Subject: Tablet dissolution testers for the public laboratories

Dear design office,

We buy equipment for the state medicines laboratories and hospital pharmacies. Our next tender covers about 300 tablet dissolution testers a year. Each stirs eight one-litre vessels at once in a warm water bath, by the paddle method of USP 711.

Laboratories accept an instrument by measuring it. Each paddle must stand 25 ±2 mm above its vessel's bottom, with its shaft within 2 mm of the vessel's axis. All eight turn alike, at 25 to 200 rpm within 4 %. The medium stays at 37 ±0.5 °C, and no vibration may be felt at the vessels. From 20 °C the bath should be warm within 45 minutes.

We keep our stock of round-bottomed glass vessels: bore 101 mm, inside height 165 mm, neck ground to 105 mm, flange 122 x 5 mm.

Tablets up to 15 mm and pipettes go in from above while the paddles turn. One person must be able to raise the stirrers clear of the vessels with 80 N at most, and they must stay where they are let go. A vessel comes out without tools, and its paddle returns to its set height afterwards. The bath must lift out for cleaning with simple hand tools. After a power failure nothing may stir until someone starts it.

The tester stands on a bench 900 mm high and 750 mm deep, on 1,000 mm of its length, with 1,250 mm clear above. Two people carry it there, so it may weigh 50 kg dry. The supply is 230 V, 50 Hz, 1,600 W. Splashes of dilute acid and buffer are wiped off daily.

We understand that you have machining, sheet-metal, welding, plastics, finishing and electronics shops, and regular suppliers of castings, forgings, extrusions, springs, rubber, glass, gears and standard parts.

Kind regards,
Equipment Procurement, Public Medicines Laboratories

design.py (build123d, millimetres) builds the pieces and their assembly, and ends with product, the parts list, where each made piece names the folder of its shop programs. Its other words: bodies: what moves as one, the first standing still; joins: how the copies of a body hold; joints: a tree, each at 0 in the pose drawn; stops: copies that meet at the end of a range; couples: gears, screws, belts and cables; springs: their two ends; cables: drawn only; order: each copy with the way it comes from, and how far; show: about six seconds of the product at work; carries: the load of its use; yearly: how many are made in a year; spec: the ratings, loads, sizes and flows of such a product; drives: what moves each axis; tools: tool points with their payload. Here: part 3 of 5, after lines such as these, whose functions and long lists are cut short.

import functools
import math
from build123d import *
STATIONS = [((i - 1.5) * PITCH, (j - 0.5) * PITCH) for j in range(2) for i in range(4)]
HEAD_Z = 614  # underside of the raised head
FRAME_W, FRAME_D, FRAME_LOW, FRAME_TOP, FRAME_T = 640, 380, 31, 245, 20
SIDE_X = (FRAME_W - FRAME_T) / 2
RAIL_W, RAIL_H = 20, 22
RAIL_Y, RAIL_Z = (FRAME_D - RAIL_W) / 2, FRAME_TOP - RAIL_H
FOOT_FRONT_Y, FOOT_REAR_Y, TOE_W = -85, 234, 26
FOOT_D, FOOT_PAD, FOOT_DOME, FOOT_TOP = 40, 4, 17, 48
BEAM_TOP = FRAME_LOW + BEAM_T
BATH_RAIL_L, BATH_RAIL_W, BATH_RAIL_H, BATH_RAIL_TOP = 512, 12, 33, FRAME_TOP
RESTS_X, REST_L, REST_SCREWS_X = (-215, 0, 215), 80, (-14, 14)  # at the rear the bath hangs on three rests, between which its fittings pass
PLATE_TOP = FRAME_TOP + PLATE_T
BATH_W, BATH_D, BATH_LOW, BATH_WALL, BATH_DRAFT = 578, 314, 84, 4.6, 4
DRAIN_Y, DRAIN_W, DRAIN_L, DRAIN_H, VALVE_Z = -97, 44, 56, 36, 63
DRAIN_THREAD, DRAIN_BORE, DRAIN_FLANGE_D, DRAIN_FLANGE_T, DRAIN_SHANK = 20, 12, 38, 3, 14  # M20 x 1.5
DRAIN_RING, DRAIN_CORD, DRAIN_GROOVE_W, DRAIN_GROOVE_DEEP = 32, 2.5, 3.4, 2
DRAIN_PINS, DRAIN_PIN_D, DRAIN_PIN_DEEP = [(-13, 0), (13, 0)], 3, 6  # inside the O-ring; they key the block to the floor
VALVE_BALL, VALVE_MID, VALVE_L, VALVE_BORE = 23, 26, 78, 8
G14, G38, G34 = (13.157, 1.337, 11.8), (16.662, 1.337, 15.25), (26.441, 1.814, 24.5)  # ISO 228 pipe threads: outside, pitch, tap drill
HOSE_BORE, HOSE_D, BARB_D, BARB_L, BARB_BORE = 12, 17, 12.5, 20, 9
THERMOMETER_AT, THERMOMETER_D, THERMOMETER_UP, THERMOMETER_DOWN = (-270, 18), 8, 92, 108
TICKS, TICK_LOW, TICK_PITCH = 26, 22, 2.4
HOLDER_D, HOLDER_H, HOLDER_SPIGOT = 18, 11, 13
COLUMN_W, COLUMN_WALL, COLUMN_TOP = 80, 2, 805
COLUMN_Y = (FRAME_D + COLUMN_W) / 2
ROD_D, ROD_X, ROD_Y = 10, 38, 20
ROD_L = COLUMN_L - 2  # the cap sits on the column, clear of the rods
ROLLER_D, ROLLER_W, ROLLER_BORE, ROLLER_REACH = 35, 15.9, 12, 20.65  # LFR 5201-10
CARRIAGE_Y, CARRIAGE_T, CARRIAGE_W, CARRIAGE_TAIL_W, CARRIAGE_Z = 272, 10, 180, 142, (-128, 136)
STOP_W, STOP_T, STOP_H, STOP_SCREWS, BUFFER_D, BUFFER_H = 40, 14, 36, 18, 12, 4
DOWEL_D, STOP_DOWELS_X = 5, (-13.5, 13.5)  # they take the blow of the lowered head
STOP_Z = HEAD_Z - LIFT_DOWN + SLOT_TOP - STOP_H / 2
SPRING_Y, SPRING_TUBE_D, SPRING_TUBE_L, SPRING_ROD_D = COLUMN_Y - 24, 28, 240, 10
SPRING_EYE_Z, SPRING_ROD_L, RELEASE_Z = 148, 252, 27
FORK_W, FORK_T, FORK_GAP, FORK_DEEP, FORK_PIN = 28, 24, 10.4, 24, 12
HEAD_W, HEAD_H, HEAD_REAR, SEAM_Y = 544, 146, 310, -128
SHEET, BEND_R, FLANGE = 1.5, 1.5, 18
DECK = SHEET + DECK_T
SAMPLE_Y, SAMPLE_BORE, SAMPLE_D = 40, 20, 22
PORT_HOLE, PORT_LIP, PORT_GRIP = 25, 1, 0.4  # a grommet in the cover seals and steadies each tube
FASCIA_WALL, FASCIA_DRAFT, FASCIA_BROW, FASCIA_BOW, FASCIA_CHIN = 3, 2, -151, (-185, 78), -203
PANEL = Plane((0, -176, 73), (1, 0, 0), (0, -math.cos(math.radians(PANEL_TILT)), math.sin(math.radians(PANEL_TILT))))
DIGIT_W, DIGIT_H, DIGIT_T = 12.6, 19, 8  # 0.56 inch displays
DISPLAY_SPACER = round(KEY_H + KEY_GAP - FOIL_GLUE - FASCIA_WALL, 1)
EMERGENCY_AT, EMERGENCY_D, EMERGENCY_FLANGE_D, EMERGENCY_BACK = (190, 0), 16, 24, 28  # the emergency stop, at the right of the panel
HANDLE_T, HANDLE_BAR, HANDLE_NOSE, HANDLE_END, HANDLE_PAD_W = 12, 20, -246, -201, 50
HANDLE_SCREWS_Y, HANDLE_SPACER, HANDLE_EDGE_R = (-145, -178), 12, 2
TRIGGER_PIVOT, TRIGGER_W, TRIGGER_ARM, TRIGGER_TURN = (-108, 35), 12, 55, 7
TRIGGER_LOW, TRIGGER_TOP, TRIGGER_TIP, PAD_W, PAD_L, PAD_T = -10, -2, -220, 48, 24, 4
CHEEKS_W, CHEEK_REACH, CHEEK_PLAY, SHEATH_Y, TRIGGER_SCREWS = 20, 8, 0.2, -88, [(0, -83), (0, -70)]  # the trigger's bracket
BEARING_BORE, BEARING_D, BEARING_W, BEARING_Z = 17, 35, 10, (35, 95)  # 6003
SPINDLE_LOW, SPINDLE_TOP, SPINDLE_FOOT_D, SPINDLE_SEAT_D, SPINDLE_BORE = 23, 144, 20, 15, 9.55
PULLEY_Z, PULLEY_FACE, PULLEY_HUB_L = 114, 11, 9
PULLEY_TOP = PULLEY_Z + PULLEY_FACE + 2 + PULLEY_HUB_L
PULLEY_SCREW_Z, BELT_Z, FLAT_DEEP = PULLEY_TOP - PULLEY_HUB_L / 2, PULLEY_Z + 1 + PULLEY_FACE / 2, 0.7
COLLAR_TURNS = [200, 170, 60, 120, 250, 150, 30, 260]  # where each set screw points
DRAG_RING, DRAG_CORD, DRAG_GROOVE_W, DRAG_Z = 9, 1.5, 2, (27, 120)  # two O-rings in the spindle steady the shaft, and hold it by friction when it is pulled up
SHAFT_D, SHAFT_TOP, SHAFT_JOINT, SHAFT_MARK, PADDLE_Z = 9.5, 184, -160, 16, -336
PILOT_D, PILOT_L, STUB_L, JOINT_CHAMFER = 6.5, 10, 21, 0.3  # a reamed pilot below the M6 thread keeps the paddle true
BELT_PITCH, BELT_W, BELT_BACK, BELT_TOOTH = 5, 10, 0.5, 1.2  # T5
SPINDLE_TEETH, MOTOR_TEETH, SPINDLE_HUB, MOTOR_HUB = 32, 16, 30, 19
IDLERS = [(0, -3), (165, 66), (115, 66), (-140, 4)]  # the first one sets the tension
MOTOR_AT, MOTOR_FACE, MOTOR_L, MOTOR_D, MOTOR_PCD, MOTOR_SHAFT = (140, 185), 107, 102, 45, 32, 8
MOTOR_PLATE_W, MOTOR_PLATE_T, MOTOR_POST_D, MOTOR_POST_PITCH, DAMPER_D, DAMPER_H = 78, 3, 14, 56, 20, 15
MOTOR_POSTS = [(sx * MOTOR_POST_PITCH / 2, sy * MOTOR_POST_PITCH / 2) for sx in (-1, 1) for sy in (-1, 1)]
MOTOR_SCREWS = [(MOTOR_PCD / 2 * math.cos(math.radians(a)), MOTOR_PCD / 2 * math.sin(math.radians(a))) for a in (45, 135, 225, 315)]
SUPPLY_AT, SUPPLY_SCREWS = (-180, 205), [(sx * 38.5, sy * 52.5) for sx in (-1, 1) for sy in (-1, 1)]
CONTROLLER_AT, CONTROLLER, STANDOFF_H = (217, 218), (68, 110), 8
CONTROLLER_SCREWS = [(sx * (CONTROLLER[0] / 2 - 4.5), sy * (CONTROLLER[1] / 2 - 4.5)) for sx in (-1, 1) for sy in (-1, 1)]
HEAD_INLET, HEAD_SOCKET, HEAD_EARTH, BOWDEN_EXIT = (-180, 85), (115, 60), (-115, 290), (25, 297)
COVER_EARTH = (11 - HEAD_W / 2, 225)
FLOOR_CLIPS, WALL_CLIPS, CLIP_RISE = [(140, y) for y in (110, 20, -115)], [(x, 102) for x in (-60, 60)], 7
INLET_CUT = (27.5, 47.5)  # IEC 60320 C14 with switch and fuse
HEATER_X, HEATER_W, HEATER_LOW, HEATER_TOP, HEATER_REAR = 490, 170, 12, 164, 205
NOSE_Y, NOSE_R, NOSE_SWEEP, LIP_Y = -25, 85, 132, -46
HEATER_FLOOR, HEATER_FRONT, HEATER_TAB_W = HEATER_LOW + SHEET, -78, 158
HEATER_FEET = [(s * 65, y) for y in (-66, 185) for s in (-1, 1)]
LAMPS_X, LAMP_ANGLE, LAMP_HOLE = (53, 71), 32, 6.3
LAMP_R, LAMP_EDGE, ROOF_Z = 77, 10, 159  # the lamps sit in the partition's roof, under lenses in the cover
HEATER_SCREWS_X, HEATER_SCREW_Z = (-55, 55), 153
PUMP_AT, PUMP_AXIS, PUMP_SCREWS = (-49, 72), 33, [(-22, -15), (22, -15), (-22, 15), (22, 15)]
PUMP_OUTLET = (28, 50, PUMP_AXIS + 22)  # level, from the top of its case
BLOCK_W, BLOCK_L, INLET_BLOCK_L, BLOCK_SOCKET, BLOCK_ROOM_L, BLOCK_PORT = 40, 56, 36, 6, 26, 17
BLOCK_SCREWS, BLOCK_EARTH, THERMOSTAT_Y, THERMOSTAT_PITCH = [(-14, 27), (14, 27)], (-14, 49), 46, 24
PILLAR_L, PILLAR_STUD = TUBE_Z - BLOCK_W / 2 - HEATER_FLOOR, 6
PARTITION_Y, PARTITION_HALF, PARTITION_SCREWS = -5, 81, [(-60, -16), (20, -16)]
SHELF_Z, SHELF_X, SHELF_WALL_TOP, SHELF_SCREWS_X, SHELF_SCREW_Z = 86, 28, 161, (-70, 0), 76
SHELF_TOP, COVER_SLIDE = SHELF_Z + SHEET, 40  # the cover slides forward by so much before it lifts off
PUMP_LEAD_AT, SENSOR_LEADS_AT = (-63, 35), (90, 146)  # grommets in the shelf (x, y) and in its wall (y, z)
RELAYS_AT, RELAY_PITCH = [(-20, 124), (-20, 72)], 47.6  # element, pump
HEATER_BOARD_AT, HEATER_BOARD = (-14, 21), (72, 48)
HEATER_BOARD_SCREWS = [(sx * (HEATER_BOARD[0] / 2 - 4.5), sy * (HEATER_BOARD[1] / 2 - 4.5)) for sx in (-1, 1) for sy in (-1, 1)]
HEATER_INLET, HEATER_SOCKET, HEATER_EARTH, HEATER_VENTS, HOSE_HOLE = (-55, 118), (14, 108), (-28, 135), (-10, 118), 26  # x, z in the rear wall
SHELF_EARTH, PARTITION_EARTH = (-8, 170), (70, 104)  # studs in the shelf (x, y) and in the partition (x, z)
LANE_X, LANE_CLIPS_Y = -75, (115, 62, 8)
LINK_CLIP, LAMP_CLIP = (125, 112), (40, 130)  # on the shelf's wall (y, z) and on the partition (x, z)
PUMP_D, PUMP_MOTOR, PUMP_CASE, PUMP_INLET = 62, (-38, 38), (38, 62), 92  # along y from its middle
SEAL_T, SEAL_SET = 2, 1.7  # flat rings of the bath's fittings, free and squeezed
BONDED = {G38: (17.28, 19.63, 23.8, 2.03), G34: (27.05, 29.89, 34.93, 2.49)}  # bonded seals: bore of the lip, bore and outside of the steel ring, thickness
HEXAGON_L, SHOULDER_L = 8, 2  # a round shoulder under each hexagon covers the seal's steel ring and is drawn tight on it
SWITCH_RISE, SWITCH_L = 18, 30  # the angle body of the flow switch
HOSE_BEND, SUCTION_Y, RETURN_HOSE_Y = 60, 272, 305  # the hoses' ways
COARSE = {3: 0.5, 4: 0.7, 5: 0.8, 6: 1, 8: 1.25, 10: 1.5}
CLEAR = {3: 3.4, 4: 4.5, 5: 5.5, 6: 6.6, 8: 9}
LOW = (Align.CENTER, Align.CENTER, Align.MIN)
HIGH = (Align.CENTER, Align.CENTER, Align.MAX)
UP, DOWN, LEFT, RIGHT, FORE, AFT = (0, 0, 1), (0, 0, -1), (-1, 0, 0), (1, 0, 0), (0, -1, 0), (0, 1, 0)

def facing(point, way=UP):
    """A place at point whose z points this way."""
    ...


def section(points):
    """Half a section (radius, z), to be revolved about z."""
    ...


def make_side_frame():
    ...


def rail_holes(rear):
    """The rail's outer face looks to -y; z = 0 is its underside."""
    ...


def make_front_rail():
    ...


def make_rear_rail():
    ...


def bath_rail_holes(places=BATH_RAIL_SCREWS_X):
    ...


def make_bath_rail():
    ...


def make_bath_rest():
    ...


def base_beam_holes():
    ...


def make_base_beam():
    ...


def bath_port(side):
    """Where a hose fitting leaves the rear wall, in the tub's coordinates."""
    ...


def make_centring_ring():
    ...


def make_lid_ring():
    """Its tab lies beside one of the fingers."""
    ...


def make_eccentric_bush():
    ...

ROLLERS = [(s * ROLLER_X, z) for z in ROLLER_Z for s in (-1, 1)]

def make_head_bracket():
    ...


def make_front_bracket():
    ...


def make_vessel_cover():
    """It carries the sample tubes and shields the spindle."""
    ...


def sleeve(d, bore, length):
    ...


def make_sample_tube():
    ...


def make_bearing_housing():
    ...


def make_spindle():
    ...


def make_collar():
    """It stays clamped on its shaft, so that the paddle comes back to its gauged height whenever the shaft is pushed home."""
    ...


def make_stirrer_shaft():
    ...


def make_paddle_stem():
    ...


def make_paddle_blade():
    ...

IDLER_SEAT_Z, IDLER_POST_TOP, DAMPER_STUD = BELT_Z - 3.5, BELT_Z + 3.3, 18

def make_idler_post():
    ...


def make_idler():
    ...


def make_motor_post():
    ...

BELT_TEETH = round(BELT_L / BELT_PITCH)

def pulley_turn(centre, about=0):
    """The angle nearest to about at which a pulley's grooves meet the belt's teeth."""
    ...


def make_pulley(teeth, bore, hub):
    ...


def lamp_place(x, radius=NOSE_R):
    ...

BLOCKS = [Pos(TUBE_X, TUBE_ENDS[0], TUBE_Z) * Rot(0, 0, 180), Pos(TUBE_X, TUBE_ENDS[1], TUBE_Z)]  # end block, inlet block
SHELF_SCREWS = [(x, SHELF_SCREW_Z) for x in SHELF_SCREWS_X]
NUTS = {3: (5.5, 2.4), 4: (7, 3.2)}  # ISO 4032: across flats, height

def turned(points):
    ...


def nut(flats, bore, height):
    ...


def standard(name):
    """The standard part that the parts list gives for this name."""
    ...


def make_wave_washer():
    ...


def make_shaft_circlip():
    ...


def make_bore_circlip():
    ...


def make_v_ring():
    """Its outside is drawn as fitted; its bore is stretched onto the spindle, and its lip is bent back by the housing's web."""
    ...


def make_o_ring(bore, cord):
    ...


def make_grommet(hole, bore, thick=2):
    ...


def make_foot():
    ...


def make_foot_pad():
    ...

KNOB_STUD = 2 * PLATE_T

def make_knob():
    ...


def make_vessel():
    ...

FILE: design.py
def make_thermometer():
    r = THERMOMETER_D / 2
    with BuildPart() as glass:
        revolve(section([(0, -THERMOMETER_DOWN), (r, -THERMOMETER_DOWN), (r, HOLDER_H), (r + 1.5, HOLDER_H), (r + 1.5, HOLDER_H + 2), (r, HOLDER_H + 3), (r, THERMOMETER_UP), (0, THERMOMETER_UP)]), Axis.Z)
        fillet(glass.edges().group_by(Axis.Z)[0] + glass.edges().group_by(Axis.Z)[-1], r - 1)
        for k in range(TICKS):  # the scale, with every fifth tick longer
            with Locations((0, -r, TICK_LOW + k * TICK_PITCH)):
                Box(3 if k % 5 else THERMOMETER_D, 1 if k % 5 else 1.6, 0.5, mode=Mode.SUBTRACT)
    return glass.part


def make_guide_rod():
    r = ROD_D / 2
    return turned([(0, 0), (r - 0.5, 0), (r, 0.5), (r, ROD_L - 0.5), (r - 0.5, ROD_L), (0, ROD_L)])


def make_roller_tyre():
    with BuildPart() as tyre:
        add(sleeve(ROLLER_D, 19.3, ROLLER_W))
        with Locations((0, 0, ROLLER_W / 2)):
            Torus(ROLLER_REACH + 0.3, ROD_D / 2 + 0.3, mode=Mode.SUBTRACT)
    return tyre.part


def make_spring_tube():
    """z = 0 is the middle of its eye."""
    r, top = SPRING_TUBE_D / 2, -FORK_PIN - 0.2
    with BuildPart() as tube:
        revolve(section([(0, top), (r - 3, top), (r, top - 3), (r, top - SPRING_TUBE_L + 2), (r - 2, top - SPRING_TUBE_L), (SPRING_ROD_D / 2 + 0.05, top - SPRING_TUBE_L),
                         (SPRING_ROD_D / 2 + 0.05, top - 10), (0, top - 10)]), Axis.Z)
        extrude(spring_eye(top), FORK_GAP / 2 - 0.2, both=True)
    return tube.part


def spring_eye(root):
    with BuildSketch(Plane.YZ) as eye:
        Circle(9)
        with Locations((0, root / 2)):
            Rectangle(14, abs(root))
        Circle(4.05, mode=Mode.SUBTRACT)
    return eye.sketch


def make_spring_rod():
    root = FORK_PIN + 0.2
    with BuildPart() as rod:
        extrude(spring_eye(root), FORK_GAP / 2 - 0.2, both=True)
        with Locations((0, 0, RELEASE_Z)):  # release head
            Box(20, 22, 2 * (RELEASE_Z - root))
        with Locations(facing((0, 6, RELEASE_Z), AFT)):
            Cylinder(2.6, 6, align=LOW, mode=Mode.SUBTRACT)
        with Locations((0, 0, RELEASE_Z)):
            Cylinder(SPRING_ROD_D / 2, SPRING_ROD_L - RELEASE_Z, align=LOW)
    return rod.part


GEARHEAD_L, ENCODER_L, MOTOR_SHAFT_TOP = 36, 16, PULLEY_TOP - MOTOR_FACE


def make_gear_motor():
    r, bore = MOTOR_D / 2, MOTOR_SHAFT / 2 + 0.03
    with BuildPart() as motor:
        revolve(section([(0, -MOTOR_L), (r - 3, -MOTOR_L), (r - 2, 1 - MOTOR_L), (r - 2, ENCODER_L - MOTOR_L), (r - 1.5, ENCODER_L - MOTOR_L), (r - 1.5, -GEARHEAD_L), (r, -GEARHEAD_L), (r, 0),
                         (11, 0), (11, 2), (bore, 2), (bore, -20.1), (0, -20.1)]), Axis.Z)
        with Locations(*MOTOR_SCREWS):
            Cylinder(2, 9, align=HIGH, mode=Mode.SUBTRACT)
    return motor.part


def make_motor_shaft():
    r = MOTOR_SHAFT / 2
    with BuildPart() as shaft:
        revolve(section([(0, -20), (r, -20), (r, MOTOR_SHAFT_TOP - 0.5), (r - 0.5, MOTOR_SHAFT_TOP), (0, MOTOR_SHAFT_TOP)]), Axis.Z)
        with Locations((r - FLAT_DEEP + 1, 0, MOTOR_SHAFT_TOP)):
            Box(2, MOTOR_SHAFT, 20, align=HIGH, mode=Mode.SUBTRACT)
    return shaft.part


def make_damper_foot():
    return turned([(0, -DAMPER_STUD), (3, -DAMPER_STUD), (3, 0), (DAMPER_D / 2 - 0.3, 0), (DAMPER_D / 2 - 0.3, 2), (0, 2)])


def make_damper_rubber():
    return turned([(0, 2), (DAMPER_D / 2, 2), (DAMPER_D / 2, DAMPER_H - 2), (4.5, DAMPER_H - 2), (4.5, DAMPER_H - 7.5), (0, DAMPER_H - 7.5)])


def make_damper_head():
    return turned([(0, DAMPER_H - 7.5), (4.5, DAMPER_H - 7.5), (4.5, DAMPER_H - 2), (DAMPER_D / 2 - 0.3, DAMPER_H - 2), (DAMPER_D / 2 - 0.3, DAMPER_H), (3, DAMPER_H), (3, DAMPER_H - 6.5), (0, DAMPER_H - 6.5)])


# ================================================================ bought units: water
def barb(start):
    """The outline of a hose tail that starts at this z, up to its bore."""
    r = BARB_D / 2
    ridges = [p for k in range(3) for p in ((r, start + 5 + 5 * k), (r + 0.4, start + 5 + 5 * k))]
    return [(r, start), *ridges, (r - 0.3, start + BARB_L), (BARB_BORE / 2, start + BARB_L)]


def fitting(thread, depth, flats, outline):
    """A screw-in fitting whose shoulder stands on z = 0."""
    with BuildPart() as body:
        revolve(section(outline + [(thread[0] / 2 - 1, -depth), (thread[0] / 2, 1 - depth), (thread[0] / 2, 0)]), Axis.Z)
        add(sleeve(BONDED[thread][2] + 0.5, thread[0] - 2, SHOULDER_L))
        with Locations((0, 0, SHOULDER_L)):
            add(nut(flats, thread[0] - 2, HEXAGON_L - SHOULDER_L))
    return body.part


def make_seal_ring(thread):
    _, web, outside, thick = BONDED[thread]
    return sleeve(outside, web, thick)


def make_seal_lip(thread):
    """Drawn free: it stands out on both sides until the fitting meets the steel ring."""
    bore, web, _, thick = BONDED[thread]
    r, root, proud = bore / 2, web / 2 - 0.01, 0.15 * thick
    lower = [(r, 0.3 * thick), (r + (root - r) / 4, -proud), ((r + root) / 2, -proud), (root, 0)]
    return turned(lower + [(x, thick - z) for x, z in reversed(lower)])


def make_hose_tail():
    return fitting(G38, 11, 22, [(G38[0] / 2, HEXAGON_L), *barb(HEXAGON_L), (BARB_BORE / 2, -11)])


SWITCH_THREAD = 8  # ends flush with the roof of the block's room


def make_flow_switch():
    """An angle body that swivels on its nut, with the hose tail toward +y."""
    bore, outlet = BARB_BORE / 2, facing((0, 0, SWITCH_RISE), AFT)
    with BuildPart() as switch:
        add(fitting(G38, SWITCH_THREAD, 22, [(G38[0] / 2, SWITCH_RISE), (bore, SWITCH_RISE), (bore, -SWITCH_THREAD)]))
        with Locations((0, 0, SWITCH_RISE)):
            Sphere(9.5)
        with Locations(outlet):
            add(turned([(bore, 0), (9, 0), (9, SWITCH_L), *barb(SWITCH_L)]))
        with Locations((0, SWITCH_L / 2 + 3, SWITCH_RISE + 10)):  # reed contact
            Box(10, 16, 8)
        Cylinder(bore, SWITCH_RISE + 2, align=LOW, mode=Mode.SUBTRACT)
        with Locations(outlet):
            Cylinder(bore - 0.1, SWITCH_L, align=LOW, mode=Mode.SUBTRACT)
    return switch.part


def make_probe():
    return fitting(G38, 11, 22, [(G38[0] / 2, HEXAGON_L), (4, HEXAGON_L), (4, 24), (0, 24), (0, -26), (1.5, -26), (1.5, -11)])


ELEMENT_L, ELEMENT_CAP = 130, 22


def make_element():
    with BuildPart() as element:
        add(fitting(G34, 13, 32, [(G34[0] / 2, HEXAGON_L), (12, HEXAGON_L), (12, ELEMENT_CAP), (0, ELEMENT_CAP), (0, -13)]))
        with Locations((-6, 0, ELEMENT_CAP), (6, 0, ELEMENT_CAP)):  # tabs
            Box(0.8, 6.3, 8, align=LOW)
        for x in (-4, 4):  # two hairpins
            with BuildLine(Plane.YZ.offset(x)) as hairpin:
                Line((-6.5, -12), (-6.5, 10 - ELEMENT_L))
                RadiusArc((-6.5, 10 - ELEMENT_L), (6.5, 10 - ELEMENT_L), -6.5)
                Line((6.5, 10 - ELEMENT_L), (6.5, -12))
            with BuildSketch(Plane.XY.offset(-12)):
                with Locations((x, -6.5)):
                    Circle(3.25)
            sweep(path=hairpin.wire())
    return element.part


BULKHEAD_OUT, BULKHEAD_IN, UNION_THREAD, UNION_L = 14, BATH_WALL + SEAL_SET, 7, 7  # short enough to pass the rear rail once the unions are off


def make_bulkhead():
    r, bore = G38[0] / 2, BARB_BORE / 2
    return turned([(bore, -BULKHEAD_IN - 4), (13, -BULKHEAD_IN - 4), (14, -BULKHEAD_IN - 3), (14, -BULKHEAD_IN), (r, -BULKHEAD_IN), (r, BULKHEAD_OUT), (bore, BULKHEAD_OUT)])


def make_union():
    """z = 0 is the end of the fitting. Its nut is turned by hand, and is drawn as one with the tail"""
    r = G38[0] / 2
    with BuildPart() as union:
        revolve(section([(BARB_BORE / 2, SEAL_SET), (r, SEAL_SET), (r, -UNION_THREAD), (13, -UNION_THREAD), (13, UNION_L - 2), (11, UNION_L), *barb(UNION_L)]), Axis.Z)
        with PolarLocations(13.5, 12):
            Cylinder(1.5, 4 * UNION_L, mode=Mode.SUBTRACT)
    return union.part


VALVE_PLUG = 14


def make_valve_body():
    """Its way runs along -y from the face that it is screwed to."""
    r, bore, half = G14[0] / 2, VALVE_BORE / 2, VALVE_BALL / 2
    with BuildPart() as body:
        with Locations(Plane.XZ.location):
            add(turned([(bore, -11), (r, -11), (r, 0), (9, 0), (9, 44), (7.5, 46), (7.5, 54), (6.5, 56), (6, VALVE_L), (bore, VALVE_L)]))
            add(nut(19, G14[0], HEXAGON_L))
        with Locations((0, -VALVE_MID, 0)):
            Sphere(half)
            Cylinder(VALVE_PLUG / 2 + 2, half + 1.5, align=LOW)
            with Locations((-9.5, 3.5, half - 0.5)):  # stops of the lever
                Box(5, 3, 4)
            with Locations((3.5, -9.5, half - 0.5)):
                Box(3, 5, 4)
        with Locations((0, -VALVE_MID, -VALVE_PLUG / 2)):
            Cylinder(VALVE_PLUG / 2 + 0.03, VALVE_BALL, align=LOW, mode=Mode.SUBTRACT)
        Cylinder(bore, 3 * VALVE_L, rotation=(90, 0, 0), mode=Mode.SUBTRACT)
    return body.part


def make_valve_handle():
    """Drawn shut, with the lever across the way."""
    top = VALVE_BALL / 2 + 2
    with BuildPart() as handle:
        with Locations((0, 0, -VALVE_PLUG / 2)):
            Cylinder(VALVE_PLUG / 2, top + VALVE_PLUG / 2, align=LOW)
        with BuildSketch(Plane.XY.offset(top)):
            Circle(VALVE_PLUG / 2 + 1)
            with Locations((-12, 0)):
                SlotOverall(28, 8)
        extrude(amount=8)
        with Locations((-11, 0, top)):
            Box(3, 4, 4, align=HIGH)
        Cylinder(VALVE_BORE / 2, VALVE_BALL, rotation=(0, 90, 0), mode=Mode.SUBTRACT)
    return handle.part


PUMP_FRAME = facing((0, 0, PUMP_AXIS), AFT)
PUMP_FOOT = 9


def make_pump():
    r, (back, case), front, (x, y, z) = PUMP_D / 2, PUMP_MOTOR, PUMP_CASE[1], PUMP_OUTLET
    with BuildPart() as pump:
        with Locations(PUMP_FRAME):
            add(turned([(0, back), (r - 6, back), (r - 4, back + 2), (r - 4, case), (r, case), (r, front - 2), (r - 2, front), (9, front), (9, PUMP_INLET - BARB_L), *barb(PUMP_INLET - BARB_L), (0, PUMP_INLET)]))
        with Locations(facing((0, y, z), RIGHT)):
            add(turned([(0, 0), (8.5, 0), (8.5, x), *barb(x), (0, x + BARB_L)]))
        Box(2 * PUMP_SCREWS[1][0] + 12, 2 * PUMP_SCREWS[2][1] + 12, PUMP_FOOT, align=LOW)
        Box(24, 36, PUMP_AXIS, align=LOW)
        with Locations(PUMP_FRAME):  # the impeller's room, its bearing and the inlet
            add(turned([(0, case - 20.1), (4.03, case - 20.1), (4.03, case + 4), (r - 4, case + 4), (r - 4, front - 4), (BARB_BORE / 2, front - 4), (BARB_BORE / 2, PUMP_INLET), (0, PUMP_INLET)]), mode=Mode.SUBTRACT)
        with Locations(facing((0, y, z), RIGHT)):
            Cylinder(BARB_BORE / 2, PUMP_D, align=LOW, mode=Mode.SUBTRACT)
        with Locations(*PUMP_SCREWS):
            Cylinder(2, PUMP_FOOT, align=LOW, mode=Mode.SUBTRACT)
    return pump.part


def make_impeller():
    case = PUMP_CASE[0]
    with BuildPart() as impeller:
        revolve(section([(0, case - 20), (4, case - 20), (4, case + 5), (20, case + 5), (20, case + 7), (0, case + 7)]), Axis.Z)
        with Locations((0, 0, case + 7)):
            with PolarLocations(13, 6):
                Box(12, 2, 8, align=LOW)
    return impeller.part


def hose(points, bend):
    path = FilletPolyline(*points, radius=bend).wire()
    with BuildPart() as tube:
        with BuildSketch(Plane(path @ 0, z_dir=path % 0)):
            Circle(HOSE_D / 2)
            Circle(HOSE_BORE / 2, mode=Mode.SUBTRACT)
        sweep(path=path)
    return tube.part


def make_hose_clip():
    r, band, width = HOSE_D / 2 - 0.2, 0.7, 10
    with BuildPart() as clip:
        add(sleeve(2 * (r + band), 2 * r, width))
        with PolarLocations(r + band / 2, 2, -25, 100):  # ears for the pliers that open it
            Box(6, band, width, align=(Align.MIN, Align.CENTER, Align.MIN))
    return clip.part


# ================================================================ bought units: electrics
TERMINALS = [(56, 9.5 * k - 40.75, 19.5) for k in range(7)]  # L, N, earth, twice minus, twice plus


def make_supply():
    with BuildPart() as supply:
        Box(129, 97, 1.5, align=LOW)
        with Locations((-8.5, 0, 0)):
            Box(112, 97, 30, align=LOW)
        with Locations((55, TERMINALS[3][1], 0)):
            Box(15, 68, 17, align=LOW)
        with Locations(*TERMINALS):
            Cylinder(3.3, 2.5, align=HIGH)
        with Locations((-8.5, 0, 30)):
            with GridLocations(16, 0, 6, 1):
                Box(5, 76, 2, mode=Mode.SUBTRACT)
        with Locations(*[(y, x) for x, y in SUPPLY_SCREWS]):
            Cylinder(4, 5, align=LOW)
            Cylinder(1.5, 3.2, align=LOW, mode=Mode.SUBTRACT)
    return supply.part


INLET_TABS = {"L": (-7, -15.5), "N": (7, -15.5), "PE": (0, -11.5), "L in": (-4, 10.5), "N in": (4, 10.5), "L out": (-4, 17.5), "N out": (4, 17.5)}


def make_inlet():
    width, height = INLET_CUT
    with BuildPart() as inlet:
        with BuildSketch():
            RectangleRounded(width + 3.5, height + 4, 2)
        extrude(amount=3)
        with BuildSketch():
            RectangleRounded(width - 0.4, height - 0.4, 2.3)
        extrude(amount=-24)
        with BuildSketch(Plane.XY.offset(3)):
            with Locations((0, -13.5)):
                Polygon((-12.3, -8.3), (12.3, -8.3), (12.3, 3.3), (7.3, 8.3), (-7.3, 8.3), (-12.3, 3.3), align=None)
        extrude(amount=-16.5, mode=Mode.SUBTRACT)
        with Locations(*[(*INLET_TABS[pin], -14) for pin in ("L", "N", "PE")]):
            Box(2, 4, 15.5, align=LOW)
        with Locations(*[(*p, -24) for p in INLET_TABS.values()]):
            Box(0.8, 4.8, 8, align=HIGH)
        with Locations((0, 14, 3)):  # rocker
            Box(17.6, 12.6, 5, rotation=(0, 9, 0))
        with BuildSketch(Plane.XZ):  # snaps
            Polygon((width / 2 - 0.5, -SHEET - 0.1), (width / 2 + 0.7, -SHEET - 0.1), (width / 2 - 0.5, -SHEET - 7), align=None)
            mirror(about=Plane.YZ)
        extrude(amount=4, both=True)
    return inlet.part


SOCKET_BACK, PLUG_L = 12, 40


def make_link_socket():
    with BuildPart() as socket:
        revolve(section([(0, -7.5), (8, -7.5), (8, -2.5), (9.5, -2.5), (9.5, 0), (8, 0), (8, 11.5), (6.6, 11.5), (6.6, 1), (0, 1)]), Axis.Z)
        with Locations((0, 0, -7.5)):
            for radius, pins in ((4.2, 8), (1.4, 2)):
                with PolarLocations(radius, pins):
                    Cylinder(0.5, SOCKET_BACK - 7.5, align=HIGH)
    return socket.part


def make_link_plug():
    return turned([(0, 1), (6.45, 1), (6.45, 11.5), (8, 11.5), (8, 4.5), (9.5, 4.5), (9.5, 15), (8.5, 15), (8.5, PLUG_L - 11), (5.5, PLUG_L - 8), (5.5, PLUG_L), (0, PLUG_L)])


RING_L = 18

def make_ring_terminal():
    with BuildPart() as terminal:
        add(sleeve(8.5, 4.3, 0.8))
        with Locations((6, 0, 0)):
            Box(6, 3.4, 0.8, align=LOW)
        with Locations(facing((7.8, 0, 2), RIGHT)):
            Cylinder(2.4, RING_L - 7.8, align=LOW)
    return terminal.part


RELAY_BASE, RELAY_H = 3, 23
RELAY_TERMINALS = [(sx * (RELAY_PITCH / 2 + 0.5), sy * 12.7, 17) for sx in (-1, 1) for sy in (-1, 1)]  # mains at -x, control at +x


def make_relay():
    with BuildPart() as relay:
        with BuildSketch():
            RectangleRounded(60, 45, 2)
        extrude(amount=RELAY_H)
        with Locations(*[(s * RELAY_PITCH / 2, 0, 0) for s in (-1, 1)]):
            Cylinder(CLEAR[4] / 2, RELAY_H, align=LOW, mode=Mode.SUBTRACT)
        with BuildSketch(Plane.XY.offset(RELAY_BASE)):
            with Locations(*[(s * (RELAY_PITCH / 2 + 5), 0) for s in (-1, 1)]):
                SlotCenterToCenter(10, 12)
        extrude(amount=RELAY_H, mode=Mode.SUBTRACT)
        with Locations(*RELAY_TERMINALS):
            with Locations((0, 0, -3)):
                Box(12, 11, RELAY_H, align=LOW, mode=Mode.SUBTRACT)
            Cylinder(4, 3, align=HIGH)
    return relay.part


THERMOSTAT_TABS, THERMOSTAT_EAR = [(0, -5, 20), (0, 5, 20)], 0.8


def make_thermostat():
    with BuildPart() as thermostat:
        with BuildSketch():
            SlotOverall(32, 8)
            with GridLocations(THERMOSTAT_PITCH, 0, 2, 1):
                Circle(CLEAR[3] / 2, mode=Mode.SUBTRACT)
        extrude(amount=THERMOSTAT_EAR)
        revolve(section([(0, 0), (8.5, 0), (8.5, 4.5), (7.5, 4.5), (7.5, 11), (1.5, 11), (1.5, 14), (0, 14)]), Axis.Z)
        with Locations(*THERMOSTAT_TABS):
            Box(6.3, 0.8, 9, align=HIGH)
    return thermostat.part


LAMP_L, LENS_L = 16, 4


def snap_in_dome(length, ramp):
    return turned([(0, -length), (3, -length), (3, -ramp), (3.55, -SHEET - 0.2), (3.05, -SHEET - 0.2), (3.05, 0), (4, 0), (4, 0.8), (2.5, 1.8), (0, 2)])


def make_lamp():
    return snap_in_dome(LAMP_L, 5)


def make_lamp_lens():
    return snap_in_dome(LENS_L, LENS_L - 0.5)


def make_emergency_stop():
    """z = 0 is the fascia's outer face."""
    r, flange = EMERGENCY_D / 2, EMERGENCY_FLANGE_D / 2
    return turned([(0, -EMERGENCY_BACK), (r, -EMERGENCY_BACK), (r, 0), (flange, 0), (flange, 2), (r, 2), (r, 12), (14.5, 12), (14.5, 18), (12, 21), (0, 21)])


def make_digits(count):
    with BuildPart() as digits:
        with BuildSketch():
            RectangleRounded(count * DIGIT_W - 0.2, DIGIT_H, 0.4)
        extrude(amount=DIGIT_T)
    return digits.part


RUBBER_FOOT_SEAT = 3.4


def make_rubber_foot():
    return turned([(2.15, 0), (10, 0), (8.6, 1.2 - HEATER_LOW), (7.4, -HEATER_LOW), (4.5, -HEATER_LOW), (4.5, -RUBBER_FOOT_SEAT), (2.15, -RUBBER_FOOT_SEAT)])


# ================================================================ places
HEAD, HEATER, BATH, COLUMN = Pos(0, 0, HEAD_Z), Pos(HEATER_X, 0, 0), Pos(0, 0, BATH_LOW), Pos(0, COLUMN_Y, BEAM_TOP)
ACROSS, UPRIGHT = Plane.YZ.location, Plane.XZ.location


def spots(base, points, z, way=UP):
    return [base * facing((x, y, z), way) for x, y in points]


def heads(places, holes, m):
    """Where the countersunk screws of size m lie in a piece that stands at these places."""
    return [p * facing(h["at"], -Vector(h["along"])) for p in places for h in holes if "countersink" in h and h["d"] == CLEAR[m]]


def rear_wall(x, y, z):
    """A place on a rear wall, with its z pointing out and its y up."""
    return Plane((x, y, z), LEFT, AFT).location


def point(place, *local):
    return tuple((place * Pos(*local)).position if local else place.position)


RAILS = [Pos(0, -RAIL_Y, RAIL_Z), Pos(0, RAIL_Y, RAIL_Z) * Rot(0, 0, 180)]
BATH_RAIL = Pos(0, RAIL_W / 2 + BATH_RAIL_W - RAIL_Y, BATH_RAIL_TOP) * UPRIGHT
BATH_RESTS = [Rot(0, 0, 180) * Pos(x, 0, 0) * BATH_RAIL for x in RESTS_X]
BEAM = Pos(0, 0, FRAME_LOW)
FEET = [Pos(s * SIDE_X, y, 0) for y in (FOOT_FRONT_Y, FOOT_REAR_Y) for s in (-1, 1)]
SEATS = spots(Pos(), STATIONS, PLATE_TOP)
DRAIN, VALVE = Pos(0, DRAIN_Y, BATH_LOW), Pos(0, DRAIN_Y - DRAIN_L / 2, VALVE_Z)
PORTS = [BATH * bath_port(s).location for s in (1, -1)]  # suction, return
UNIONS = [p * Pos(0, 0, BULKHEAD_OUT) for p in PORTS]
CAP = Pos(0, COLUMN_Y, COLUMN_TOP)
STOP = rear_wall(0, COLUMN_Y + COLUMN_W / 2, STOP_Z)
LOWER_EYE, UPPER_EYE = Pos(0, SPRING_Y, SPRING_EYE_Z), Pos(0, SPRING_Y, HEAD_Z - FORK_T / 2)
BUSHES = [HEAD * Pos(x, CARRIAGE_Y, z) * UPRIGHT for x, z in ROLLERS]
FRONT = HEAD * PANEL.location
HANDLE = HEAD * Pos(0, 0, DECK - HANDLE_SPACER - HANDLE_T)
TRIGGER, CHEEKS = (HEAD * Pos(-width / 2, 0, 0) * ACROSS for width in (TRIGGER_W, CHEEKS_W))
PAD = HEAD * Pos(0, 0, TRIGGER_TOP - PAD_T)
DISPLAY_TOP = -FASCIA_WALL - DISPLAY_SPACER
AXES = spots(HEAD, STATIONS, 0)
SPINDLES = [p * Rot(0, 0, pulley_turn(c, a)) for p, c, a in zip(AXES, STATIONS, COLLAR_TURNS)]
POSTS = spots(HEAD, IDLERS, 0)
MOTOR = HEAD * Pos(*MOTOR_AT, MOTOR_FACE)
MOTOR_TURNED = HEAD * Pos(*MOTOR_AT, 0) * Rot(0, 0, pulley_turn(MOTOR_AT))
DAMPERS = spots(MOTOR, MOTOR_POSTS, -DAMPER_H)
SUPPLY = HEAD * Pos(*SUPPLY_AT, SHEET) * Rot(0, 0, 90)
CONTROL, HEATER_CONTROL = HEAD * Pos(*CONTROLLER_AT, STANDOFF_H), HEATER * Pos(*HEATER_BOARD_AT, SHELF_Z + STANDOFF_H)
BOARD_FEET = spots(CONTROL, CONTROLLER_SCREWS, 0) + spots(HEATER_CONTROL, HEATER_BOARD_SCREWS, 0)
INLETS = [HEAD * rear_wall(HEAD_INLET[0], HEAD_REAR, HEAD_INLET[1]), HEATER * rear_wall(HEATER_INLET[0], HEATER_REAR, HEATER_INLET[1])]
SOCKETS = [HEAD * rear_wall(HEAD_SOCKET[0], HEAD_REAR - SHEET, HEAD_SOCKET[1]), HEATER * rear_wall(HEATER_SOCKET[0], HEATER_REAR - SHEET, HEATER_SOCKET[1])]
EARTHS = [HEAD * Pos(*HEAD_EARTH, 0) * Rot(0, 0, 180), HEATER * Plane((HEATER_EARTH[0], HEATER_REAR, HEATER_EARTH[1]), DOWN, FORE).location,  # tray, chassis, and their covers
          HEAD * Pos(*COVER_EARTH, SHEET) * Rot(0, 0, 90), HEATER * Plane((0, HEATER_REAR - SHEET, HEATER_SCREW_Z), DOWN, FORE).location,
          HEATER * Pos(*SHELF_EARTH, SHELF_Z) * Rot(0, 0, 180), HEATER * Plane((PARTITION_EARTH[0], PARTITION_Y, PARTITION_EARTH[1]), LEFT, FORE).location]  # shelf, partition
EARTH_NUT = SHEET + 0.5
EARTH_RING = EARTH_NUT + NUTS[4][1]
PUMP, RELAYS = HEATER * Pos(*PUMP_AT, HEATER_FLOOR), spots(HEATER, RELAYS_AT, SHELF_TOP)
END_BLOCK, INLET_BLOCK = (HEATER * b for b in BLOCKS)
ELEMENT_PORT, SWITCH_PORT = END_BLOCK * rear_wall(0, BLOCK_L, 0), END_BLOCK * Pos(0, BLOCK_PORT, BLOCK_W / 2) * Rot(0, 0, 180)
PROBE_PORT, TAIL_PORT = INLET_BLOCK * rear_wall(0, INLET_BLOCK_L, 0), INLET_BLOCK * Plane((-BLOCK_W / 2, BLOCK_PORT, 0), FORE, LEFT).location
BLOCK_EARTHING = END_BLOCK * Pos(*BLOCK_EARTH, BLOCK_W / 2) * Rot(0, 0, 90)
EARTH_RINGS = [p * Pos(0, 0, EARTH_RING) for p in EARTHS] + [BLOCK_EARTHING]
SEALED, ELEMENT = Pos(0, 0, BONDED[G38][3]), ELEMENT_PORT * Pos(0, 0, BONDED[G34][3])
SMALL_PORTS = [TAIL_PORT, PROBE_PORT, SWITCH_PORT]
THERMOSTAT = END_BLOCK * Plane((BLOCK_W / 2, THERMOSTAT_Y, 0), UP, RIGHT).location
LAMPS, LENSES = ([HEATER * lamp_place(x, radius) for x in LAMPS_X] for radius in (LAMP_R, NOSE_R))
MAINS_CLIPS = [HEATER * Pos(LANE_X, y, SHELF_TOP) for y in LANE_CLIPS_Y]
CABLE_CLIPS = [HEAD * Pos(*p, DECK) for p in FLOOR_CLIPS] + [HEAD * Plane((x, HEAD_REAR - SHEET, z), UP, FORE).location for x, z in WALL_CLIPS]
CABLE_CLIPS += [HEATER * Plane((SHELF_X - SHEET, *LINK_CLIP), UP, LEFT).location, HEATER * Plane((LAMP_CLIP[0], PARTITION_Y - SHEET, LAMP_CLIP[1]), DOWN, FORE).location]
COVER_NUTS = spots(HEATER, HEATER_FEET[:2], HEATER_FLOOR + SHEET) + [HEATER * facing((x, HEATER_REAR - 2 * SHEET, HEATER_SCREW_Z), FORE) for x in HEATER_SCREWS_X]
GROMMETS = [HEAD * Pos(*BOWDEN_EXIT, SHEET), HEATER * Pos(*PUMP_LEAD_AT, SHELF_TOP), HEATER * facing((SHELF_X, *SENSOR_LEADS_AT), RIGHT)]
# The screws' heads, at the partition's foot, the shelf's front flange and its rear flange; each nut lies two sheets further in.
SHELF_FIXINGS = spots(HEATER, PARTITION_SCREWS, HEATER_LOW, DOWN) + [HEATER * facing((x, y, z), side) for y, side in ((PARTITION_Y - 2 * SHEET, FORE), (HEATER_REAR, AFT)) for x, z in SHELF_SCREWS]

# The root of each hose tail; two in a row take one hose: suction, link, return.
TAILS = [UNIONS[0] * Pos(0, 0, UNION_L), PUMP * rear_wall(0, PUMP_INLET - BARB_L, PUMP_AXIS), PUMP * Plane(PUMP_OUTLET, AFT, RIGHT).location, TAIL_PORT * SEALED * Pos(0, 0, HEXAGON_L),
         SWITCH_PORT * SEALED * rear_wall(0, SWITCH_L, SWITCH_RISE), UNIONS[1] * Pos(0, 0, UNION_L)]
LINK_L = round(math.dist(point(TAILS[2]), point(TAILS[3])) - 2)


def hose_between(first, turn):
    """A hose that runs straight back from two tails to where its y is turn."""
    ends = []
    for tail in TAILS[first:first + 2]:
        start, on = point(tail, 0, 0, 1), point(tail, 0, 0, 2)
        ends.append((start, point(tail, 0, 0, 1 + (turn - start[1]) / (on[1] - start[1]))))
    return hose([*ends[0], *ends[1][::-1]], HOSE_BEND)


# ================================================================ parts list
WHITE, STEEL, ALUMINIUM = "white paint", "stainless steel", "aluminium"
BAR, EXTRUSION, BENT, ACID_PROOF, POM, FR4 = "aluminium 6061-T6", "aluminium 6063-T6", "aluminium 5052-H32", "stainless steel 316", "acetal (POM)", "FR4"
MADE = {  # copies, material, finish
    "Side frame": (2, BAR, WHITE), "Base beam": (1, BAR, WHITE), "Front rail": (1, BAR, WHITE), "Rear rail": (1, BAR, WHITE), "Bath rail": (1, POM, "white plastic"),
    "Vessel plate": (1, "PVC", "#aaa6ac plastic"), "Bath": (1, "PETG", "clear"), "Drain block": (1, POM, "white plastic"), "Drain screw": (1, POM, "white plastic"),
    "Centring ring": (8, POM, "white plastic"), "Lid ring": (8, "PP", "#e4eeee plastic"), "Thermometer holder": (1, "PVC", "white plastic"),
    "Column": (1, EXTRUSION, ALUMINIUM), "Column cap": (1, POM, "white plastic"), "Stop block": (1, BAR, ALUMINIUM), "Spring foot": (1, BAR, ALUMINIUM), "Spring lug": (1, BAR, ALUMINIUM),
    "Eccentric bush": (4, "stainless steel 303", STEEL), "Carriage plate": (1, BAR, ALUMINIUM), "Head bracket": (2, BAR, ALUMINIUM), "Drive plate": (1, BAR, ALUMINIUM),
    "Head tray": (1, BENT, WHITE), "Head cover": (1, BENT, WHITE), "Fascia": (1, "ABS", "white plastic"), "Key foil": (1, "PET", "#d3d2d6 plastic"), "Front bracket": (2, BAR, ALUMINIUM),
    "Handle": (1, BAR, WHITE), "Trigger": (1, BAR, WHITE), "Thumb pad": (1, BAR, WHITE), "Trigger bracket": (1, BAR, ALUMINIUM), "Trigger spring": (1, "stainless steel 304", STEEL),
    "Vessel cover": (8, "ABS", "white plastic"), "Sample tube": (16, "ABS", "white plastic"), "Cable liner": (1, "PVC", "black plastic"),
    "Bearing housing": (8, BAR, ALUMINIUM), "Spindle": (8, "stainless steel 303", STEEL), "Inner spacer": (8, BAR, ALUMINIUM), "Outer spacer": (8, BAR, ALUMINIUM), "Collar": (8, "stainless steel 303", STEEL),
    "Stirrer shaft": (8, ACID_PROOF, STEEL), "Paddle stem": (8, ACID_PROOF, STEEL), "Paddle blade": (8, ACID_PROOF, WHITE),
    "Idler post": (4, BAR, ALUMINIUM), "Idler": (4, POM, "white plastic"), "Motor post": (4, BAR, ALUMINIUM), "Motor plate": (1, BAR, ALUMINIUM),
    "Controller board": (1, FR4, "green plastic"), "Display board": (1, FR4, "green plastic"), "Heater board": (1, FR4, "green plastic"),
    "Heater chassis": (1, BENT, WHITE), "Heater cover": (1, BENT, WHITE), "End block": (1, ACID_PROOF, STEEL), "Heating tube": (1, ACID_PROOF, STEEL),
    "Inlet block": (1, ACID_PROOF, STEEL), "Bath rest": (3, POM, "white plastic"),
    "Partition": (1, BENT, ALUMINIUM), "Shelf": (1, BENT, ALUMINIUM), "Timer window": (3, "acrylic", "#b3140f plastic"), "Readout window": (2, "acrylic", "#b3140f plastic"),
    "Plate dowel": (2, "stainless steel 303", STEEL)}
STANDARD = {  # copies, designation
    "Beam screw": (4, "ISO10642 M6x35"), "Rail screw": (4, "ISO10642 M6x35"), "Column screw": (5, "ISO10642 M8x40"), "Column rail screw": (2, "ISO10642 M5x30"), "Bath rail screw": (9, "ISO10642 M5x20"),
    "Cap screw": (2, "ISO10642 M8x25"), "Stop screw": (2, "ISO10642 M6x25"), "Spring pin": (2, "ISO2338 8x28"), "Lug screw": (2, "ISO4762 M6x20"),
    "Roller screw": (4, "ISO4762 M8x40"), "Roller washer": (4, "ISO7089 M8"), "Carriage screw": (4, "ISO4762 M5x20"), "Bracket screw": (6, "ISO7380 M5x20"),
    "Housing screw": (24, "ISO7380 M4x16"), "Pulley set screw": (8, "ISO4026 M4x8"), "Shaft set screw": (8, "ISO4026 M4x6"), "Motor set screw": (1, "ISO4026 M4x6"),
    "Idler post screw": (4, "ISO7380 M6x20"), "Idler post washer": (4, "ISO7089 M6"), "Idler screw": (4, "ISO7380 M5x10"), "Idler washer": (4, "ISO7089 M5"),
    "Motor post screw": (4, "ISO7380 M6x20"), "Damper screw": (4, "ISO7380 M6x8"), "Motor screw": (4, "ISO7380 M4x10"),
    "Vessel cover screw": (16, "ISO7380 M3x10"), "Head cover nut": (8, "CLINCH M4"), "Head cover screw": (8, "ISO7380 M4x8"),
    "Front screw": (4, "ISO4762 M5x20"), "Front washer": (4, "ISO7089 M5"), "Fascia screw": (4, "ISO10642 M3x10"), "Display screw": (6, "ISO10642 M3x16"), "Display nut": (6, "ISO4032 M3"),
    "Handle screw": (4, "ISO10642 M5x35"), "Trigger pin": (1, "ISO2338 4x20"), "Trigger screw": (2, "ISO7380 M5x20"), "Pad screw": (2, "ISO10642 M3x8"),
    "Supply screw": (4, "ISO7380 M3x4"), "Standoff": (8, "STANDOFF M3x8"), "Board screw": (8, "ISO7380 M3x6"), "Earth stud": (6, "STUD M4x12"), "Earth nut": (12, "ISO4032 M4"), "Earth screw": (1, "ISO4762 M4x8"),
    "Relay stud": (4, "STUD M4x10"), "Relay nut": (4, "ISO4032 M4"), "Block screw": (4, "ISO7380 M4x8"), "Pump screw": (4, "ISO7380 M4x10"), "Thermostat screw": (2, "ISO7380 M3x6"),
    "Heater nut": (6, "CLINCH M4"), "Heater foot screw": (4, "ISO7380 M4x10"), "Heater cover screw": (2, "ISO7380 M4x8"), "Shelf nut": (6, "CLINCH M4"), "Shelf screw": (6, "ISO7380 M4x8"),
    "Dowel screw": (2, "ISO7380 M5x30"), "Foot nut": (4, "ISO4035 M10"), "Clip stud": (3, "STUD M4x10"), "Clip washer": (3, "ISO7089 M4"), "Clip nut": (3, "ISO4032 M4"),
    "Stop pin": (2, f"ISO2338 {DOWEL_D}x18"), "Drain pin": (2, f"ISO2338 {DRAIN_PIN_D}x10")}


def thread(male, d, pitch, start, end):
    return {"male": male, "d": d, "pitch": pitch, "from": list(start), "to": list(end)}


def on_z(male, size, z0, z1, at=(0, 0)):
    return thread(male, size[0], size[1], (*at, z0), (*at, z1))


def unit(name, material=None, finish=None, grams=None, *threads, **more):
    entry = {"bought": name, "material": material, "finish": finish, "grams": grams, "threads": list(threads)}
    return {key: value for key, value in entry.items() if value} | more

M3, M4, M5, M6, M10 = [(m, COARSE[m]) for m in (3, 4, 5, 6, 10)]
LEVELLER, TRACK_ROLLER = "levelling foot M10 x 30, base 40, stainless with rubber pad and a nylon locking patch on its thread", "profiled track roller LFR5201-10, ball bearing, 12 x 35 x 15.9"
GAS_SPRING = "lockable gas spring actuator 10/28, stroke 180, 170 N, with its own hydraulic brake, released by a Bowden cable"  # the brake is a valve in its piston that locks it
GEAR_MOTOR = "planetary gear motor 45 mm, 24 V 50 W, 5:1, 500 rpm, 0.8 N m, with encoder"
DAMPER, BALL_VALVE = "rubber buffer mount 20 x 15 M6, 70 Shore A, stud 18 mm and tapped hole", "ball valve G1/4 with hose tail, PP"
MAGNET_PUMP = "pump motor 230 V 15 W with thermal protector and magnetically coupled centrifugal head, 8 l/min"
EMERGENCY_STOP = "latching emergency stop button, red on a yellow collar, head 29, for a 16 mm hole, two opening contacts, with panel nut"
LARGE_SEAL, SMALL_SEAL = "bonded seal G 3/4, 27.05 x 34.93 x 2.49, stainless with EPDM", "bonded seal G 3/8, 17.28 x 23.8 x 2.03, stainless with EPDM"
SILICONE = {"material": "silicone", "finish": "white rubber", "tube": HOSE_D}
BOUGHT = {  # copies, what it is
    "Foot": (4, unit(LEVELLER, "stainless steel 304", "chrome", 95, on_z(True, M10, FOOT_DOME + 3, FOOT_TOP))), "Foot pad": (4, unit(LEVELLER, "rubber NBR", "black rubber", 6)),
    "Dowel washer": (2, unit("thick washer DIN 7349, 5.3 x 15 x 2, stainless", "stainless steel 304", STEEL, 2.4)),
    "Plate knob": (4, unit("knurled knob 18 with stainless stud M5 x 20", "PA6", "white plastic", 7, on_z(True, M5, 0, -KNOB_STUD))),
    "Vessel": (8, unit("dissolution vessel USP 711, 1000 ml, borosilicate, neck ground to 105 -0.1, flange ground to 5 +-0.1", "glass", "clear", 270)), "Thermometer": (1, unit("glass thermometer 0 to 50 C, 8 x 200", "glass", "#c9c9cf plastic", 16)),
    "Drain O-ring": (1, unit(f"ORING {DRAIN_RING}x{DRAIN_CORD}", "rubber EPDM")), "Drain valve": (1, unit(BALL_VALVE, "PP", "white plastic", 14, thread(True, *G14[:2], (0, 0, 0), (0, 11, 0)))),
    "Valve handle": (1, unit(BALL_VALVE, "PP", "white plastic", 5)),
    "Bath fitting": (2, unit("bulkhead fitting G3/8 with flat face, PP", "PP", "white plastic", 5, on_z(True, G38, 0, BULKHEAD_OUT))),
    "Hose union": (2, unit("hose tail 12 mm with knurled union nut G3/8, PP", "PP", "white plastic", 6, on_z(False, G38, 0, -UNION_THREAD))),
    "Union gasket": (2, unit("flat gasket 10 x 16 x 2, EPDM", "rubber EPDM", "black rubber", 0.3)),
    "Fitting nut": (2, unit("back nut G3/8, PP", "PP", "white plastic", 2, on_z(False, G38, 0, 6))), "Fitting gasket": (2, unit("flat gasket 17 x 27 x 2, EPDM", "rubber EPDM", "black rubber", 1)),
    "Guide rod": (2, unit(f"hardened and ground shaft 10 h6 x {ROD_L:g}, X46Cr13", "stainless steel 420", STEEL, 460)),
    "Roller ring": (4, unit(TRACK_ROLLER, "bearing steel 100Cr6", STEEL, 18)), "Roller": (4, unit(TRACK_ROLLER, "bearing steel 100Cr6", STEEL, 60)),
    "Gas spring tube": (1, unit(GAS_SPRING, "steel, painted", "black paint", 320)), "Gas spring rod": (1, unit(GAS_SPRING, "steel rod, zinc die-cast head", "chrome", 240)),
    "Slot nut": (2, unit("T-slot nut for profile, slot 8, M6, steel", "mild steel", "zinc steel", 14, on_z(False, M6, 1.2, -6.4))), "Buffer": (1, unit(f"FOOT {BUFFER_D}x{BUFFER_H}")),
    "Spindle bearing inner": (16, unit("BEARING 6003")), "Spindle bearing outer": (16, unit("BEARING 6003")), "Idler bearing inner": (4, unit("BEARING 608")), "Idler bearing outer": (4, unit("BEARING 608")),
    "Wave washer": (8, unit("wave spring washer for bearing 6003, 34.6 x 29 x 0.4, 60 N", "spring steel", "bright steel", 0.9, flexible=True)),
    "Shaft circlip": (8, unit("shaft circlip DIN 471 17 x 1, groove 16.2 x 1.1", "spring steel", "blackened steel", 0.8)),
    "Bore circlip": (8, unit("bore circlip DIN 472 35 x 1.5, groove 37 x 1.6", "spring steel", "blackened steel", 3.3)), "V-ring": (8, unit("V-ring seal V-20A, FKM", "rubber FKM", "black rubber", 1.5)),
    "Drag O-ring": (16, unit(f"ORING {DRAG_RING}x{DRAG_CORD}", "rubber NBR")), "Tube grommet": (16, unit("silicone grommet for a 25 mm hole, 25 x 21.6, 1.5 mm panel", "silicone", "white rubber", 0.9)),
    "Spindle pulley": (8, unit("timing pulley T5, 32 teeth, 10 mm belt, bore 15", ALUMINIUM, ALUMINIUM, 75, thread(False, *M4, (SPINDLE_SEAT_D / 2, 0, PULLEY_SCREW_Z - PULLEY_Z), (SPINDLE_HUB / 2, 0, PULLEY_SCREW_Z - PULLEY_Z)))),
    "Motor pulley": (1, unit("timing pulley T5, 16 teeth, 10 mm belt, bore 8", ALUMINIUM, ALUMINIUM, 19, thread(False, *M4, (MOTOR_SHAFT / 2, 0, PULLEY_SCREW_Z - PULLEY_Z), (MOTOR_HUB / 2, 0, PULLEY_SCREW_Z - PULLEY_Z)))),
    "Belt": (1, unit(f"timing belt T5 x {BELT_TEETH * BELT_PITCH}, 10 wide, polyurethane with steel cords, joined endless to length", "TPU", "#d8d4c4 rubber", 45)),
    "Gear motor": (1, unit(GEAR_MOTOR, "steel", "zinc steel", 640, *[on_z(False, M4, 0, -9, p) for p in MOTOR_SCREWS])), "Motor shaft": (1, unit(GEAR_MOTOR, "steel", STEEL, 20)),
    "Damper foot": (4, unit(DAMPER, "zinc steel", "zinc steel", 8, on_z(True, M6, 0, -DAMPER_STUD))), "Damper": (4, unit(DAMPER, "rubber", "black rubber", 4)),
    "Damper head": (4, unit(DAMPER, "zinc steel", "zinc steel", 6, on_z(False, M6, DAMPER_H, DAMPER_H - 6.5))),
    "Handle spacer": (4, unit("aluminium round spacer M5 x 12, plain, outside 10", ALUMINIUM, ALUMINIUM, 1.8)), "Display spacer": (6, unit(f"nylon spacer M3 x {DISPLAY_SPACER}, outside 6", "PA6", "white plastic", 0.15)),
    "Timer display": (3, unit("LED display, two digits of 14.2 mm, red, common cathode", "epoxy", "#b3140f plastic", 4)),
    "Readout display": (2, unit("LED display, four digits of 14.2 mm, red, common cathode", "epoxy", "#b3140f plastic", 8)),
    "Power supply": (1, unit("enclosed power supply 24 V 108 W, 4.5 A, 129 x 97 x 30", ALUMINIUM, ALUMINIUM, 340, *[on_z(False, M3, 0, 3.2, (y, x)) for x, y in SUPPLY_SCREWS])),
    "Mains inlet": (2, unit("IEC appliance inlet with switch and fuse, C14, 250 V 10 A, snap-in, 1.5 mm", "PA6", "black plastic", 28)),
    "Link socket": (2, unit("GX aviation connector, 16 mm panel socket, 10 pins, 5 A", "zinc alloy", "nickel", 12, on_z(True, (16, 1), 0, 11.5))),
    "Socket nut": (2, unit("panel nut M16 x 1, 18 across flats", "brass", "nickel", 1.4, on_z(False, (16, 1), 0, 2))),
    "Link plug": (2, unit("GX aviation plug GX16-10, 10 contacts, with cable clamp", "zinc alloy", "nickel", 24, on_z(False, (16, 1), 4.5, 11.5))),
    "Earth washer": (6, unit("toothed lock washer DIN 6798 A 4.3", "spring steel", "zinc steel", 0.1)),
    "Earth terminal": (7, unit("insulated ring tongue for an M4 stud, 2.5 mm2", "copper, tinned", "tin", 0.8)), "Grommet": (3, unit("rubber grommet for a 10 mm hole, 10 x 7, 1.5 mm panel", "rubber", "black rubber", 0.7)),
    "Hose grommet": (2, unit("rubber grommet for a 26 mm hole, 26 x 18, 1.5 mm panel", "rubber", "black rubber", 2.5)), "Cable clip": (7, unit("self-adhesive cable clip 19 x 19", "PA6", "white plastic", 1)),
    "Mains clip": (3, unit("nylon P-clip 8 mm, 10 wide, M4, black", "PA6", "black plastic", 0.75, flexible=True)), "Lamp lens": (2, unit("snap-in lens cap for a 6.3 mm hole, smoked", "PC", "#4a4a44 plastic", 0.2)),
    "Cable nipple": (1, unit("screw nipple for a Bowden wire of 1.5 mm", "brass", "nickel", 2)),
    "Pump": (1, unit(MAGNET_PUMP, "PP-GF30", "black plastic", 750, *[on_z(False, M4, 0, PUMP_FOOT, p) for p in PUMP_SCREWS])), "Impeller": (1, unit(MAGNET_PUMP, "PP", "white plastic", 30)),
    "Heating element": (1, unit("screw-in heating element G3/4, 230 V 1200 W, with thermal fuse", ACID_PROOF, STEEL, 190, on_z(True, G34, 0, -13))),
    "Flow switch": (1, unit("reed flow switch G3/8, angle body, 2 l/min, with hose tail", "PP", "black plastic", 25, on_z(True, G38, 0, -SWITCH_THREAD))),
    "Pillar": (4, unit("hexagon pillar M4 x 35, male and female, stainless", "stainless steel 303", STEEL, 11, on_z(True, M4, PILLAR_L, PILLAR_L + PILLAR_STUD), on_z(False, M4, 0, 10))),
    "Temperature probe": (1, unit("PT100 temperature sensor, screw-in G3/8", ACID_PROOF, STEEL, 50, on_z(True, G38, 0, -11))),
    "Hose tail": (1, unit("hose barb fitting G3/8, hose 12 mm, straight, stainless", ACID_PROOF, STEEL, 42, on_z(True, G38, 0, -11))),
    "Large seal": (1, unit(LARGE_SEAL, ACID_PROOF, STEEL, 5)), "Large seal lip": (1, unit(LARGE_SEAL, "rubber EPDM", "black rubber", 0.4)),
    "Small seal": (3, unit(SMALL_SEAL, ACID_PROOF, STEEL, 2.3)), "Small seal lip": (3, unit(SMALL_SEAL, "rubber EPDM", "black rubber", 0.17)),
    "Thermostat": (1, unit("bimetal disc thermostat, 50 C, opens when hot, 10 A, manual reset", "phenolic", "black plastic", 6)),
    "Emergency stop": (1, unit(EMERGENCY_STOP, "PA6", "#b3140f plastic", 20, on_z(True, (EMERGENCY_D, 1), 0, -12))),
    "Emergency stop nut": (1, unit(EMERGENCY_STOP, "PA6", "black plastic", 1, on_z(False, (EMERGENCY_D, 1), 0, 3))),
    "Relay": (2, unit("solid state relay 25 A, 24 to 380 V AC, control 3 to 32 V DC", "potted plastic on aluminium", "white plastic", 103)),
    "Lamp": (2, unit("snap-in LED indicator lamp 6 mm, 24 V", "PC", "#4a4a44 plastic", 1)), "Heater foot": (4, unit("rubber foot 20 x 12 with steel washer, screw hole M4, 9 kg", "rubber", "black rubber", 4)),
    "Suction hose": (1, unit("silicone hose 12 x 17", **SILICONE)), "Link hose": (1, unit("silicone hose 12 x 17", **SILICONE)), "Return hose": (1, unit("silicone hose 12 x 17", **SILICONE)),
    "Hose clip": (6, unit("spring band hose clip 17, strip 10 x 0.7", "spring steel", "zinc steel", 4, flexible=True))}
THREADS = {"Drain screw": on_z(True, (DRAIN_THREAD, 1.5), -2.5, -DRAIN_SHANK), "Drain block": on_z(False, (DRAIN_THREAD, 1.5), 0, -12),  # made pieces that screw together
           "Paddle stem": on_z(True, M6, SHAFT_JOINT + PILOT_L + 2, SHAFT_JOINT + STUB_L), "Stirrer shaft": on_z(False, M6, SHAFT_JOINT + PILOT_L + 1, SHAFT_JOINT + STUB_L + 2)}
COUNT = {name: entry[0] for name, entry in (MADE | STANDARD | BOUGHT).items()}

if __name__ == "__main__":
    side_frame, bath_rest, foot, foot_pad, knob, rod, bush, tyre = make_side_frame(), make_bath_rest(), make_foot(), make_foot_pad(), make_knob(), make_guide_rod(), make_eccentric_bush(), make_roller_tyre()
    ring, lid, vessel, vessel_cover, sample_tube, bulkhead = make_centring_ring(), make_lid_ring(), make_vessel(), make_vessel_cover(), make_sample_tube(), make_bulkhead()
    housing, spindle, collar, shaft, stem, blade = make_bearing_housing(), make_spindle(), make_collar(), make_stirrer_shaft(), make_paddle_stem(), make_paddle_blade()
    inner_ring, outer_ring, wave_washer, shaft_clip, bore_clip, v_ring = sleeve(22.8, BEARING_BORE, BEARING_W), sleeve(BEARING_D, 23.3, BEARING_W), make_wave_washer(), make_shaft_circlip(), make_bore_circlip(), make_v_ring()
    pulley, idler_post, idler, motor_post = make_pulley(SPINDLE_TEETH, SPINDLE_SEAT_D, SPINDLE_HUB), make_idler_post(), make_idler(), make_motor_post()
    head_bracket, front_bracket, inlet, hose_clip, relay, union = make_head_bracket(), make_front_bracket(), make_inlet(), make_hose_clip(), make_relay(), make_union()
    drag_ring, tube_grommet = make_o_ring(DRAG_RING, DRAG_CORD), make_grommet(PORT_HOLE, SAMPLE_D - PORT_GRIP, PORT_LIP)
    assembly = Compound(children=[
        BEAM * make_base_beam(),  # Base beam-1
        *[Pos(s * SIDE_X - FRAME_T / 2, 0, 0) * ACROSS * side_frame for s in (-1, 1)],  # Side frame
        RAILS[0] * make_front_rail(),  # Front rail-1
        RAILS[1] * make_rear_rail(),  # Rear rail-1
        BATH_RAIL * make_bath_rail(),  # Bath rail-1
        *[p * bath_rest for p in BATH_RESTS],  # Bath rest
        *[p * standard("Beam screw") for p in heads([BEAM], base_beam_holes(), 6)],  # Beam screw
        *[p * standard("Rail screw") for p in heads(RAILS, rail_holes(False), 6)],  # Rail screw
        *[p * standard("Bath rail screw") for p in heads([BATH_RAIL], bath_rail_holes(), 5) + heads(BATH_RESTS, bath_rail_holes(REST_SCREWS_X), 5)],  # Bath rail screw
        *[p * foot for p in FEET],  # Foot
        *[p * foot_pad for p in FEET],  # Foot pad
